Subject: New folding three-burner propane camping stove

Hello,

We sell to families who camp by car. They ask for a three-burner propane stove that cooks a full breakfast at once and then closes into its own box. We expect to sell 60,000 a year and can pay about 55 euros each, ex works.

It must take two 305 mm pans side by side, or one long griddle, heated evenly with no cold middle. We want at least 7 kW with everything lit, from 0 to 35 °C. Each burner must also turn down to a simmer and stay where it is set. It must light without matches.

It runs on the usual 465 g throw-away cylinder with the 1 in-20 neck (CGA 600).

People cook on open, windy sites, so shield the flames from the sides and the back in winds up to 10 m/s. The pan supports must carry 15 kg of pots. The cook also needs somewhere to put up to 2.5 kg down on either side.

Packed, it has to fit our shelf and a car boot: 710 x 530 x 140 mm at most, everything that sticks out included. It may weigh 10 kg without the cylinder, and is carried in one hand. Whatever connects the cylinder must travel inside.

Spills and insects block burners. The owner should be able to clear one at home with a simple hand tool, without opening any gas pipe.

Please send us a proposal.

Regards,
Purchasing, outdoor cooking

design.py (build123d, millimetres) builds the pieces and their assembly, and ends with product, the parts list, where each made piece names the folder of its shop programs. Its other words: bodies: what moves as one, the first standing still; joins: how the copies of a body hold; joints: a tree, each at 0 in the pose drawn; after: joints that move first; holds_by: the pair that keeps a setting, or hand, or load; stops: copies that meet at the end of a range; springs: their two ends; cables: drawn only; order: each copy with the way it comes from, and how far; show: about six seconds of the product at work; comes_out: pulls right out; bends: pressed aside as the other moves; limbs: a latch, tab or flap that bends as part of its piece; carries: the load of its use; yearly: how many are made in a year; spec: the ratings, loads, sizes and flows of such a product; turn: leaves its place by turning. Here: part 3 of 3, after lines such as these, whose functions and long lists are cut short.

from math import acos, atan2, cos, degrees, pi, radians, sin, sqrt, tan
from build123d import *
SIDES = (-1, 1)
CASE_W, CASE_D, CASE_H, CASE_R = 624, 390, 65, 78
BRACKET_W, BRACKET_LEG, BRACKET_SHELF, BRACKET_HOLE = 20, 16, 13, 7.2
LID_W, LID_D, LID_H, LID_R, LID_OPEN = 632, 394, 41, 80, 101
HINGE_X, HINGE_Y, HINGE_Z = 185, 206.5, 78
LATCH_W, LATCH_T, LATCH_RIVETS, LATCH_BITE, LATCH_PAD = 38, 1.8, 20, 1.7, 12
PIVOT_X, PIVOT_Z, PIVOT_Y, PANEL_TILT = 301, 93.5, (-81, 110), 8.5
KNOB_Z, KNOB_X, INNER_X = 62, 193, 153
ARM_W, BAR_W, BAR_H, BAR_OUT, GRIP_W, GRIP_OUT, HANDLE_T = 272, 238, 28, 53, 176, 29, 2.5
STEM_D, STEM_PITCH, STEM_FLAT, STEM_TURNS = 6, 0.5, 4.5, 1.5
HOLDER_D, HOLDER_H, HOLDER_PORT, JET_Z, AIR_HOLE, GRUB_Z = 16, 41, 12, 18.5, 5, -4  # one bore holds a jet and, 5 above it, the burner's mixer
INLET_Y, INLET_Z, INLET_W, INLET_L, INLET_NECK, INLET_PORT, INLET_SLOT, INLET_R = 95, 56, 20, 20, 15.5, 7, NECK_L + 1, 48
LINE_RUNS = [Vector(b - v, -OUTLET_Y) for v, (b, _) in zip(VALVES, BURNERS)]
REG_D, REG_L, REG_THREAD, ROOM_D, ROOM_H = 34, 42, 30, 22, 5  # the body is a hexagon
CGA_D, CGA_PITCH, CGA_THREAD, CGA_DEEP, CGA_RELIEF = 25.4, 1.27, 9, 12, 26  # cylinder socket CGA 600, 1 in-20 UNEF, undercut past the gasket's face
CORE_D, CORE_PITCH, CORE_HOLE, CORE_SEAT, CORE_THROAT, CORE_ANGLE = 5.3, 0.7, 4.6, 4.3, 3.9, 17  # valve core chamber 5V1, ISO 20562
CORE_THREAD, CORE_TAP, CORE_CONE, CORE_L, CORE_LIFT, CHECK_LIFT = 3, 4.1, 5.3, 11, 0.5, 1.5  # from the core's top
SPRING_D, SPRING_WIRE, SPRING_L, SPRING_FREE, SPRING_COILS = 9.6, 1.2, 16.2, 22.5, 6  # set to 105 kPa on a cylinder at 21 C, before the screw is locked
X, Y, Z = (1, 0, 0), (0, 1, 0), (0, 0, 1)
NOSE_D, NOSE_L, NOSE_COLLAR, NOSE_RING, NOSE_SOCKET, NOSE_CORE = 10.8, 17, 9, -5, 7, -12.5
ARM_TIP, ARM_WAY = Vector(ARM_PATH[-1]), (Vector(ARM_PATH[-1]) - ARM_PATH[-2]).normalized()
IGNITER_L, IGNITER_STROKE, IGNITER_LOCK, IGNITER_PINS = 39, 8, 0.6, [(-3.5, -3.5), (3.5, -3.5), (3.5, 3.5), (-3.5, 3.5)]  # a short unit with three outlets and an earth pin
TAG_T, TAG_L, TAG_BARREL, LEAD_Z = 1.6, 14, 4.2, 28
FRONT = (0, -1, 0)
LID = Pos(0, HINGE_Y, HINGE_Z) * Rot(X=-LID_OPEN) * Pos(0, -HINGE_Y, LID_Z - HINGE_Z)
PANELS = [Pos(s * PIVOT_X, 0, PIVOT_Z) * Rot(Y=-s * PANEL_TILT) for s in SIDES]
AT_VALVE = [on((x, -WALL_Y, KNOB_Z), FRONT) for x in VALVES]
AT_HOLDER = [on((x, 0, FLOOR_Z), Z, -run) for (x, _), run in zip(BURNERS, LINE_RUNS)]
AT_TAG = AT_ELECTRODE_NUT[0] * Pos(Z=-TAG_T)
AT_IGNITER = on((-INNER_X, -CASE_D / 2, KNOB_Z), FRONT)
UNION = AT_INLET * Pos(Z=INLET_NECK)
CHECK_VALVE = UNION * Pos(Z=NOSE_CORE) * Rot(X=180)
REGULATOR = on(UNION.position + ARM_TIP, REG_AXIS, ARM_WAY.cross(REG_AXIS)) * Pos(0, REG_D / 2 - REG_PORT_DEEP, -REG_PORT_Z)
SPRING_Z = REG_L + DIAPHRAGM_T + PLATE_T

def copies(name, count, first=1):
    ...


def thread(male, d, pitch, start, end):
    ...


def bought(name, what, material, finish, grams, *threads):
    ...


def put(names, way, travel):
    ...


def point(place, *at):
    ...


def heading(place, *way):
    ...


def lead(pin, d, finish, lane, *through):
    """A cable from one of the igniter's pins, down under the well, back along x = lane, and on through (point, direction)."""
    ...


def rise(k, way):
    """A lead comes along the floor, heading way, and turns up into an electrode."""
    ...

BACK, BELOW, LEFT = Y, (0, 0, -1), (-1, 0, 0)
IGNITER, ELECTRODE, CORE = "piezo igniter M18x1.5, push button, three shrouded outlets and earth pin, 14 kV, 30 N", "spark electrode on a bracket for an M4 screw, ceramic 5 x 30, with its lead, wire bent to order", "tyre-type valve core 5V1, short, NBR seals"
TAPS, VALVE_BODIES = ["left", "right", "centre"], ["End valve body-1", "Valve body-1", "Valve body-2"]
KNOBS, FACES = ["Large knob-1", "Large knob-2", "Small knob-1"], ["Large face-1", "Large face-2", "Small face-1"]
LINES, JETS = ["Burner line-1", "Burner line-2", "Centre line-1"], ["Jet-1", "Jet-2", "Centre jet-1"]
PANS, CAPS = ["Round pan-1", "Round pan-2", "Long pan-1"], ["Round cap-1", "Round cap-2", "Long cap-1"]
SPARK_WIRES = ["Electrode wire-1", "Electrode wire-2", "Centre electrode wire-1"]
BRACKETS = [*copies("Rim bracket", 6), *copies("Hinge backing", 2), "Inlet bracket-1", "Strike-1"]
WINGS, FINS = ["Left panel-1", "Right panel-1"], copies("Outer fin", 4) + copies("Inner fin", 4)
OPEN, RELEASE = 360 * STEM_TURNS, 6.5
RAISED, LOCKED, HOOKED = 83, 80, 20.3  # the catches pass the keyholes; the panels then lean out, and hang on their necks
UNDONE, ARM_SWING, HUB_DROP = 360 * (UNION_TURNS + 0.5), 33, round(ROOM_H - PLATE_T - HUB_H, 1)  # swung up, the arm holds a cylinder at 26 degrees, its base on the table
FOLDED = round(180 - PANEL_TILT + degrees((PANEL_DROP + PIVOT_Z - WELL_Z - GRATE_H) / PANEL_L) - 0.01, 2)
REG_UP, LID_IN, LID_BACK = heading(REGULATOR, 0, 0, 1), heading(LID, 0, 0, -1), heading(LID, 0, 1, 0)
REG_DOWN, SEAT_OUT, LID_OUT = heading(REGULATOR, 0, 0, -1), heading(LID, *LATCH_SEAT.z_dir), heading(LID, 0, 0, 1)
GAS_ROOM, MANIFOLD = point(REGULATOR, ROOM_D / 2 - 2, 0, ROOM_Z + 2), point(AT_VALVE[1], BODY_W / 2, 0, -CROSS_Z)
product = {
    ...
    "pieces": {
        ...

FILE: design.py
        **bought("Earth tag", "bare ring terminal 2.5 mm2, M4", "copper, tinned", "tin", 1.2),
        **bought("Gas filter", "press-in strainer 3.6 x 2, stainless gauze 0.05 mm in a brass ferrule", "brass", "brass", 0.1),
        **bought("Valve core", CORE, "brass", "brass", 0.7, thread(True, CORE_D, CORE_PITCH, 0, -CORE_THREAD)), **bought("Core pin", CORE, "brass", "brass", 0.2),
        **bought("Sleeve", "aluminium round spacer M4 x 33, plain, outside 8, cut to order", "aluminium", "aluminium", 3.2),
        **bought("Hinge pin", "grooved clevis pin 5 x 50, for an E-clip, zinc-plated", "steel", "zinc steel", 8.2), "Hinge clip": {"bought": "DIN6799 4"},
        "O-ring": {"bought": "ORING 5.5x1.5", "material": "rubber NBR"}, "Wave washer": {"bought": "DIN137 M4"}, "Setting screw": {"bought": "ISO4026 M12x12"}, "Spring seat": {"bought": "ISO7089 M5"},
        "Rim screw": {"bought": "TAPPING 2.9x6.5"}, "Handle screw": {"bought": "TAPPING 4.2x9.5"}, "Stop screw": {"bought": "TAPPING 4.2x9.5"}, "Stop washer": {"bought": "ISO7089 M4"},
        "Holder screw": {"bought": "ISO7045 M4x6"}, "Burner screw": {"bought": "ISO4026 M4x4"}, "Electrode screw": {"bought": "ISO7045 M4x8"}, "Electrode nut": {"bought": "ISO4032 M4"},

        "Foot screw": {"bought": "ISO7045 M4x14"}, "Foot nut": {"bought": "ISO10511 M4"}, "Lifter pin": {"bought": "ISO2338 3x16"},
        "Leaf rivet": {"bought": "RIVET 3x4.3"}, "Lid rivet": {"bought": "RIVET 3x4.3"}, "Catch rivet": {"bought": "RIVET 3x1.8"}, "Latch rivet": {"bought": "RIVET 3x2.6"}, "Guard rivet": {"bought": "RIVET 3x1.3"},
        "Panel screw": {"bought": "ISO7045 M4x45"}, "Panel nut": {"bought": "ISO10511 M4"}, "Friction washer": {"bought": "NYLON M4"},
    },

    "bodies": {
        "case": ["Case-1"],
        "lid": ["Lid-1", "Latch-1", *copies("Lid strap", 2), *copies("Lid leaf", 2), *copies("Lid rivet", 4), *copies("Latch rivet", 2), *copies("Catch", 2), *copies("Catch rivet", 4), "Lid guard-1", *copies("Guard rivet", 5)],
        **{f"{TAPS[k]} panel": [WINGS[k], *copies("Sleeve", 2, 2 * k + 1)] for k in range(2)},
        **{f"{TAPS[k]} knob": [f"Valve stem-{k + 1}", *copies("O-ring", 2, 2 * k + 1), KNOBS[k], FACES[k]] for k in range(3)},
        "button": ["Igniter button-1"],
        "union nut": ["Union nut-1"],
        "regulator": ["Regulator body-1", "Regulator arm-1", "Sealing nut-1", "Nose-1", "O-ring-7", "Probe-1", "Gas filter-1", "Gasket-1", *copies("Valve core", 2), "Slip ring-1", "Regulator spring-1", "Spring seat-1", "Regulator cap-1", "Setting screw-1"],
        "check pin": ["Core pin-2"],
        "diaphragm": ["Diaphragm-1", *copies("Diaphragm plate", 2), "Core pin-1"],  # the core's own spring keeps its pin on the lower plate
    },
    "joins": [
        *[[name, "Case-1", "weld"] for name in BRACKETS],  # spot welds
        *[[name, "Cooktop-1", "weld"] for name in copies("Panel lug", 4) + copies("Bearer", 4)],  # spot welds
        *[[pan, cap, "crimp"] for pan, cap in zip(PANS, CAPS)],
        *[[f"Valve seat-{k + 1}", VALVE_BODIES[k], "press"] for k in range(3)], ["Lifter pin-1", "Inlet-1", "press"], ["Gas filter-1", "Probe-1", "press"],
        *[[name, "Grate loop-1", "weld"] for name in FINS], *[[name, f"Grate rod-{k % 2 + 1}", "weld"] for k, name in enumerate(FINS)],
        *[[name, "Cooktop-1", "rests"] for name in FINS],
        # every "solder" is a silver braze, made with a torch
        *[[tube, end, "solder"] for tube, ends in (("Link tube-1", VALVE_BODIES[1:]), ("Cross tube-1", VALVE_BODIES[::2]), ("Inlet tube-1", ["Valve body-1", "Inlet-1"])) for end in ends],
        *[[LINES[k], end, "solder"] for k in range(3) for end in (VALVE_BODIES[k], f"Jet holder-{k + 1}")], ["Regulator arm-1", "Nose-1", "solder"],
        *[[PANS[k], f"Mixer-{k + 1}", "solder"] for k in range(3)],
        *[[name, "Regulator body-1", "glue"] for name in ("Regulator arm-1", "Probe-1", "Regulator cap-1")], ["Setting screw-1", "Regulator cap-1", "glue"],  # their threads are sealed and locked with a compound
        *[[name, "Diaphragm-1", "glue"] for name in copies("Diaphragm plate", 2)],
        *[[name, f"Electrode-{k + 1}", "crimp"] for k in range(3) for name in (f"Electrode bracket-{k + 1}", SPARK_WIRES[k])],  # as bought; the wire is set in ceramic cement
        *[[f"Sleeve-{k + 1}", WINGS[k // 2], "crimp"] for k in range(4)],
        *[[KNOBS[k], f"Valve stem-{k + 1}", "press"] for k in range(3)], *[[face, name, "glue"] for face, name in zip(FACES, KNOBS)],
    ],
    "joints": [
        {"name": "lid", "type": "hinge", "on": "case", "moves": "lid", "at": (0, HINGE_Y, HINGE_Z), "axis": X, "range": [0, LID_OPEN],
         "after": {"left panel": FOLDED, "right panel": FOLDED, "latch": RELEASE}, "holds_by": "hand"},  # it stays open past centre on its stops, or hooked on the panels
        *[{"name": f"{tap} panel", "type": "hinge", "on": "case", "moves": f"{tap} panel", "at": (s * PIVOT_X, 0, PIVOT_Z), "axis": (0, -s, 0), "range": [0, FOLDED],
           "holds_by": [f"Friction washer-{4 * k + 2}", f"Sleeve-{2 * k + 1}"]} for k, (tap, s) in enumerate(zip(TAPS, SIDES))],
        *[{"name": f"{TAPS[k]} valve", "type": "screw", "on": "case", "moves": f"{TAPS[k]} knob", "at": point(AT_VALVE[k], 0, 0, 0), "axis": FRONT, "pitch": STEM_PITCH, "range": [0, OPEN],
           "holds_by": [f"O-ring-{2 * k + 1}", VALVE_BODIES[k]]} for k in range(3)],
        {"name": "igniter", "type": "slide", "on": "case", "moves": "button", "at": point(AT_IGNITER, 0, 0, 0), "axis": BACK, "range": [0, IGNITER_STROKE]},
        {"name": "union nut", "type": "screw", "on": "case", "moves": "union nut", "at": point(UNION, 0, 0, 0), "axis": X, "pitch": 1, "range": [0, UNDONE], "comes_out": True},
        {"name": "regulator", "type": "turn-slide", "on": "case", "moves": "regulator", "at": point(UNION, 0, 0, 0), "axis": X, "range": {"slide": [0, NOSE_L + 1], "turn": [0, ARM_SWING]},
         "after": {"union nut": UNDONE}, "comes_out": True, "holds_by": ["Union nut-1", "Nose-1"]},  # a quarter turn of the nut frees the swing, which is longer with the panel raised
        {"name": "diaphragm", "type": "slide", "on": "regulator", "moves": "diaphragm", "at": point(REGULATOR, 0, 0, REG_L), "axis": REG_UP, "range": [-HUB_DROP, CORE_LIFT], "holds_by": "load"},
        {"name": "check valve", "type": "slide", "on": "regulator", "moves": "check pin", "at": point(CHECK_VALVE, 0, 0, 0), "axis": LEFT, "range": [0, CHECK_LIFT],
         "after": {"union nut": UNDONE, "regulator.slide": 2 * CHECK_LIFT}, "holds_by": "load"},  # the gas and the core's own spring shut it as the nose draws back
    ],
    "limbs": [{"name": "latch", "of": "Latch-1", "box": [(-LATCH_W, -LID_D, -10), (LATCH_W, -LID_D / 2 + 20, 21)], "at": point(LID, 0, -LID_D / 2 + 6, 21), "axis": X, "range": [0, RELEASE]}],

    "stops": [
        {"joint": "lid", "at": 0, "between": ["Lid leaf-1", "Case leaf-1"]}, {"joint": "lid", "at": LID_OPEN, "between": ["Lid-1", "Case-1"]},
        *[{"joint": f"{TAPS[k]} panel", "at": at, "between": [WINGS[k], other]} for k in range(2) for at, other in ((0, f"Stop screw-{2 * k + 1}"), (FOLDED, "Grate loop-1"))],
        *[{"joint": f"{TAPS[k]} valve", "at": at, "between": [f"Valve stem-{k + 1}", other]} for k in range(3) for at, other in ((0, f"Valve seat-{k + 1}"), (OPEN, f"Cap nut-{k + 1}"))],
        {"joint": "diaphragm", "at": -HUB_DROP, "between": ["Diaphragm plate-1", "Regulator body-1"]}, {"joint": "diaphragm", "at": CORE_LIFT, "between": ["Core pin-1", "Valve core-1"]},
        {"joint": "check valve", "at": CHECK_LIFT, "between": ["Core pin-2", "Valve core-2"]},
    ],
    "bends": [["Diaphragm-1", "Regulator body-1"], ["Diaphragm-1", "Slip ring-1"]],
    "springs": [{"copy": "Regulator spring-1", "from": ["diaphragm", point(REGULATOR, 0, 0, SPRING_Z)], "to": ["regulator", point(REGULATOR, 0, 0, SPRING_Z + SPRING_L)]}],
    "cables": [  # silicone leads, plugged into the igniter before the cooktop goes on
        lead(0, 3, "white rubber", -138, *rise(0, LEFT)),
        lead(2, 3, "white rubber", -80, ((-40, 57, LEAD_Z), X), *rise(1, X)),
        lead(1, 3, "white rubber", -60, ((-35, 35, LEAD_Z), X), ((40, 35, LEAD_Z), X), *rise(2, X)),
        lead(3, 2.6, "green rubber", -122, (point(AT_TAG, TAG_L, 0, TAG_BARREL / 2), LEFT)),
    ],
    "order": [
        {"put": ["Case-1"]},
        put(BRACKETS, Z, 45),
        put(copies("Foot", 4), BELOW, 10), put(copies("Foot screw", 4), BELOW, 30), put(copies("Foot nut", 4), Z, 15),
        put(copies("Case leaf", 2), BACK, 20), put(copies("Leaf rivet", 4), BACK, 20),
        {"group": "gas train", "steps": [
            {"put": ["Valve body-2"]}, put("Link tube-1", X, 10), put("Valve body-1", X, 10), put("Cross tube-1", LEFT, 10), put("End valve body-1", LEFT, 10),
            put("Inlet tube-1", X, 10), put("Inlet-1", BACK, 10), put(LINES, BELOW, 10),
            *[put(f"Jet holder-{k + 1}", run.normalized(), 10) for k, run in enumerate(LINE_RUNS)], put(JETS, Z, 30), put(copies("Valve seat", 3), FRONT, 35), put("Lifter pin-1", X, 35)]},
        {"put": ["@gas train"], "path": [(0, INLET_SLOT, 0), (-INLET_NECK - BRACKET_SHELF - 2, 0, 0), (0, 0, 80)]},
        put("Lock washer-4", X, 25), put("Neck nut-1", X, 25),
        *[step for k in range(3) for step in ({"group": f"stem {k + 1}", "steps": [{"put": [f"Valve stem-{k + 1}"]}, put(f"O-ring-{2 * k + 1}", BACK, 25), put(f"O-ring-{2 * k + 2}", FRONT, 30)]}, put(f"@stem {k + 1}", FRONT, 35))],
        put(copies("Lock washer", 3), FRONT, 35), put(copies("Cap nut", 3), FRONT, 35),
        put(["Igniter-1", "Igniter button-1"], FRONT, 45), put("Igniter washer-1", BACK, 45), put("Igniter nut-1", BACK, 45),
        put("Handle-1", FRONT, 35), put(copies("Handle screw", 4), BACK, 12),
        put(KNOBS, FRONT, 20), put(FACES, FRONT, 5),
        *[put(copies(name, 2, 2 * k + 1), (s, 0, 0), 15) for k, s in enumerate(SIDES) for name in ("Stop washer", "Stop screw")],
        {"group": "cooktop", "steps": [
            {"put": ["Cooktop-1"]}, put(copies("Panel lug", 4), Z, 10), put(copies("Bearer", 4), BELOW, 10),
            *[put([f"Electrode-{k + 1}", SPARK_WIRES[k], f"Electrode bracket-{k + 1}"], Z, 30) for k in range(3)],
            put(copies("Electrode screw", 3), Z, 15), put("Earth tag-1", BELOW, 10), put(copies("Wave washer", 3, 4), BELOW, 10), put(copies("Electrode nut", 3), BELOW, 10)]},
        put("@cooktop", Z, 60), put(copies("Rim screw", 6), Z, 15), put(copies("Wave washer", 3), BELOW, 10), put(copies("Holder screw", 3), BELOW, 15),
        *[step for k, run in enumerate(LINE_RUNS) for step in (
            {"group": f"burner {k + 1}", "steps": [{"put": [PANS[k]]}, put(f"Mixer-{k + 1}", Z, 20), put(CAPS[k], Z, 10)]},
            put(f"@burner {k + 1}", Z, 40), {"put": [f"Burner screw-{k + 1}"], "path": [tuple(run.normalized() * 80), (0, 0, 50)]})],
        *[step for k in range(2) for step in (
            {"group": f"panel {k + 1}", "steps": [{"put": [WINGS[k]]}, put(copies("Sleeve", 2, 2 * k + 1), heading(PANELS[k], 0, 0, -1), 30)]}, put(f"@panel {k + 1}", Z, 30))],
        put(copies("Friction washer", 8), Z, 15), put(copies("Wave washer", 4, 7), Z, 15), put(copies("Panel screw", 4), FRONT, 50), put(copies("Panel nut", 4), BACK, 15),
        {"group": "lid", "steps": [
            {"put": ["Lid-1"]}, put(copies("Lid strap", 2), LID_BACK, 20), put(copies("Lid leaf", 2), LID_BACK, 10), put(copies("Lid rivet", 4), LID_BACK, 10),
            put("Latch-1", LID_IN, 40), put(copies("Latch rivet", 2), SEAT_OUT, 10),
            put(copies("Catch", 2), LID_IN, 25), put(copies("Catch rivet", 2), LEFT, 10), put(copies("Catch rivet", 2, 3), X, 10),
            put("Lid guard-1", LID_OUT, 20), put(copies("Guard rivet", 5), LID_OUT, 15)]},
        put("@lid", Z, 30), put("Hinge pin-1", LEFT, 55), put("Hinge pin-2", X, 55), put(copies("Hinge clip", 2), BELOW, 15),
        {"group": "grate", "steps": [{"put": ["Grate loop-1"]}, put(FINS, BELOW, 10), put(copies("Grate rod", 2), Z, 10)]},
        put("@grate", Z, 70),
        {"group": "regulator", "steps": [
            {"group": "arm", "steps": [
                {"put": ["Regulator arm-1"]}, put("Union nut-1", LEFT, 15), put("Nose-1", LEFT, 25), put("O-ring-7", LEFT, 15), put(["Valve core-2", "Core pin-2"], LEFT, 25), put("Sealing nut-1", ARM_WAY, 20)]},
            {"put": ["Regulator body-1"]}, put("@arm", -ARM_WAY, 15), put("Gasket-1", REG_DOWN, 20),
            {"group": "probe", "steps": [{"put": ["Probe-1"]}, put("Gas filter-1", REG_UP, 10)]}, put("@probe", REG_DOWN, 25), put(["Valve core-1", "Core pin-1"], REG_UP, 25),
            *[put(name, REG_UP, 40) for name in ("Diaphragm plate-1", "Diaphragm-1", "Diaphragm plate-2", "Slip ring-1", "Regulator cap-1", "Regulator spring-1", "Spring seat-1", "Setting screw-1")]]},
        put("@regulator", X, 25),
    ],
    "show": [
        {"move": {"left panel": RAISED, "right panel": RAISED}, "seconds": 0.8}, {"move": {"lid": HOOKED}, "seconds": 0.5}, {"move": {"left panel": LOCKED, "right panel": LOCKED}, "seconds": 0.2},
        {"move": {f"{tap} valve": 360 for tap in TAPS}, "seconds": 0.9}, {"move": {"igniter": IGNITER_STROKE}, "seconds": 0.3}, {"move": {"igniter": 0}, "seconds": 0.3},
        {"move": {f"{tap} valve": 0 for tap in TAPS}, "seconds": 0.7}, {"move": {"left panel": RAISED, "right panel": RAISED}, "seconds": 0.2}, {"move": {"lid": 0}, "seconds": 0.4},
        {"move": {"left panel": FOLDED, "right panel": FOLDED, "latch": RELEASE}, "seconds": 0.7}, {"move": {"lid": LID_OPEN}, "seconds": 1.1}, {"move": {"latch": 0}, "seconds": 0.2},
    ],
    "carries": [{"on": ["Grate loop-1"], "newtons": 200}, *[{"on": [wing], "newtons": 50} for wing in WINGS]],
    "spec": {
        "grams": 9300,  # at most
        "mates": [["Regulator body-1", "1-20"]],
        "hot": {cap: 350 for cap in CAPS},
        "loads": [{"on": "Handle-1", "newtons": 160, "way": FRONT, "at": (0, -CASE_D / 2 - BAR_OUT, KNOB_Z)}, {"in": "Regulator body-1", "bar": 17}],
        "flows": [  # from the cylinder to the regulator's room, from there to the manifold, and on through each valve
            {"of": "propane", "bar": 7.5, "in": point(REGULATOR, 0, 0, CGA_DEEP), "out": GAS_ROOM, "open": {"diaphragm": 0}, "shut": {"diaphragm": CORE_LIFT}},
            {"of": "propane", "bar": 1.05, "in": GAS_ROOM, "out": MANIFOLD},
            *[{"of": "propane", "bar": 1.05, "in": MANIFOLD, "out": point(AT_HOLDER[k], 0, 0, JET_Z), "open": {f"{TAPS[k]} valve": OPEN}, "shut": {f"{TAPS[k]} valve": 0}, "bore": 1} for k in range(3)],
        ],
    },
}
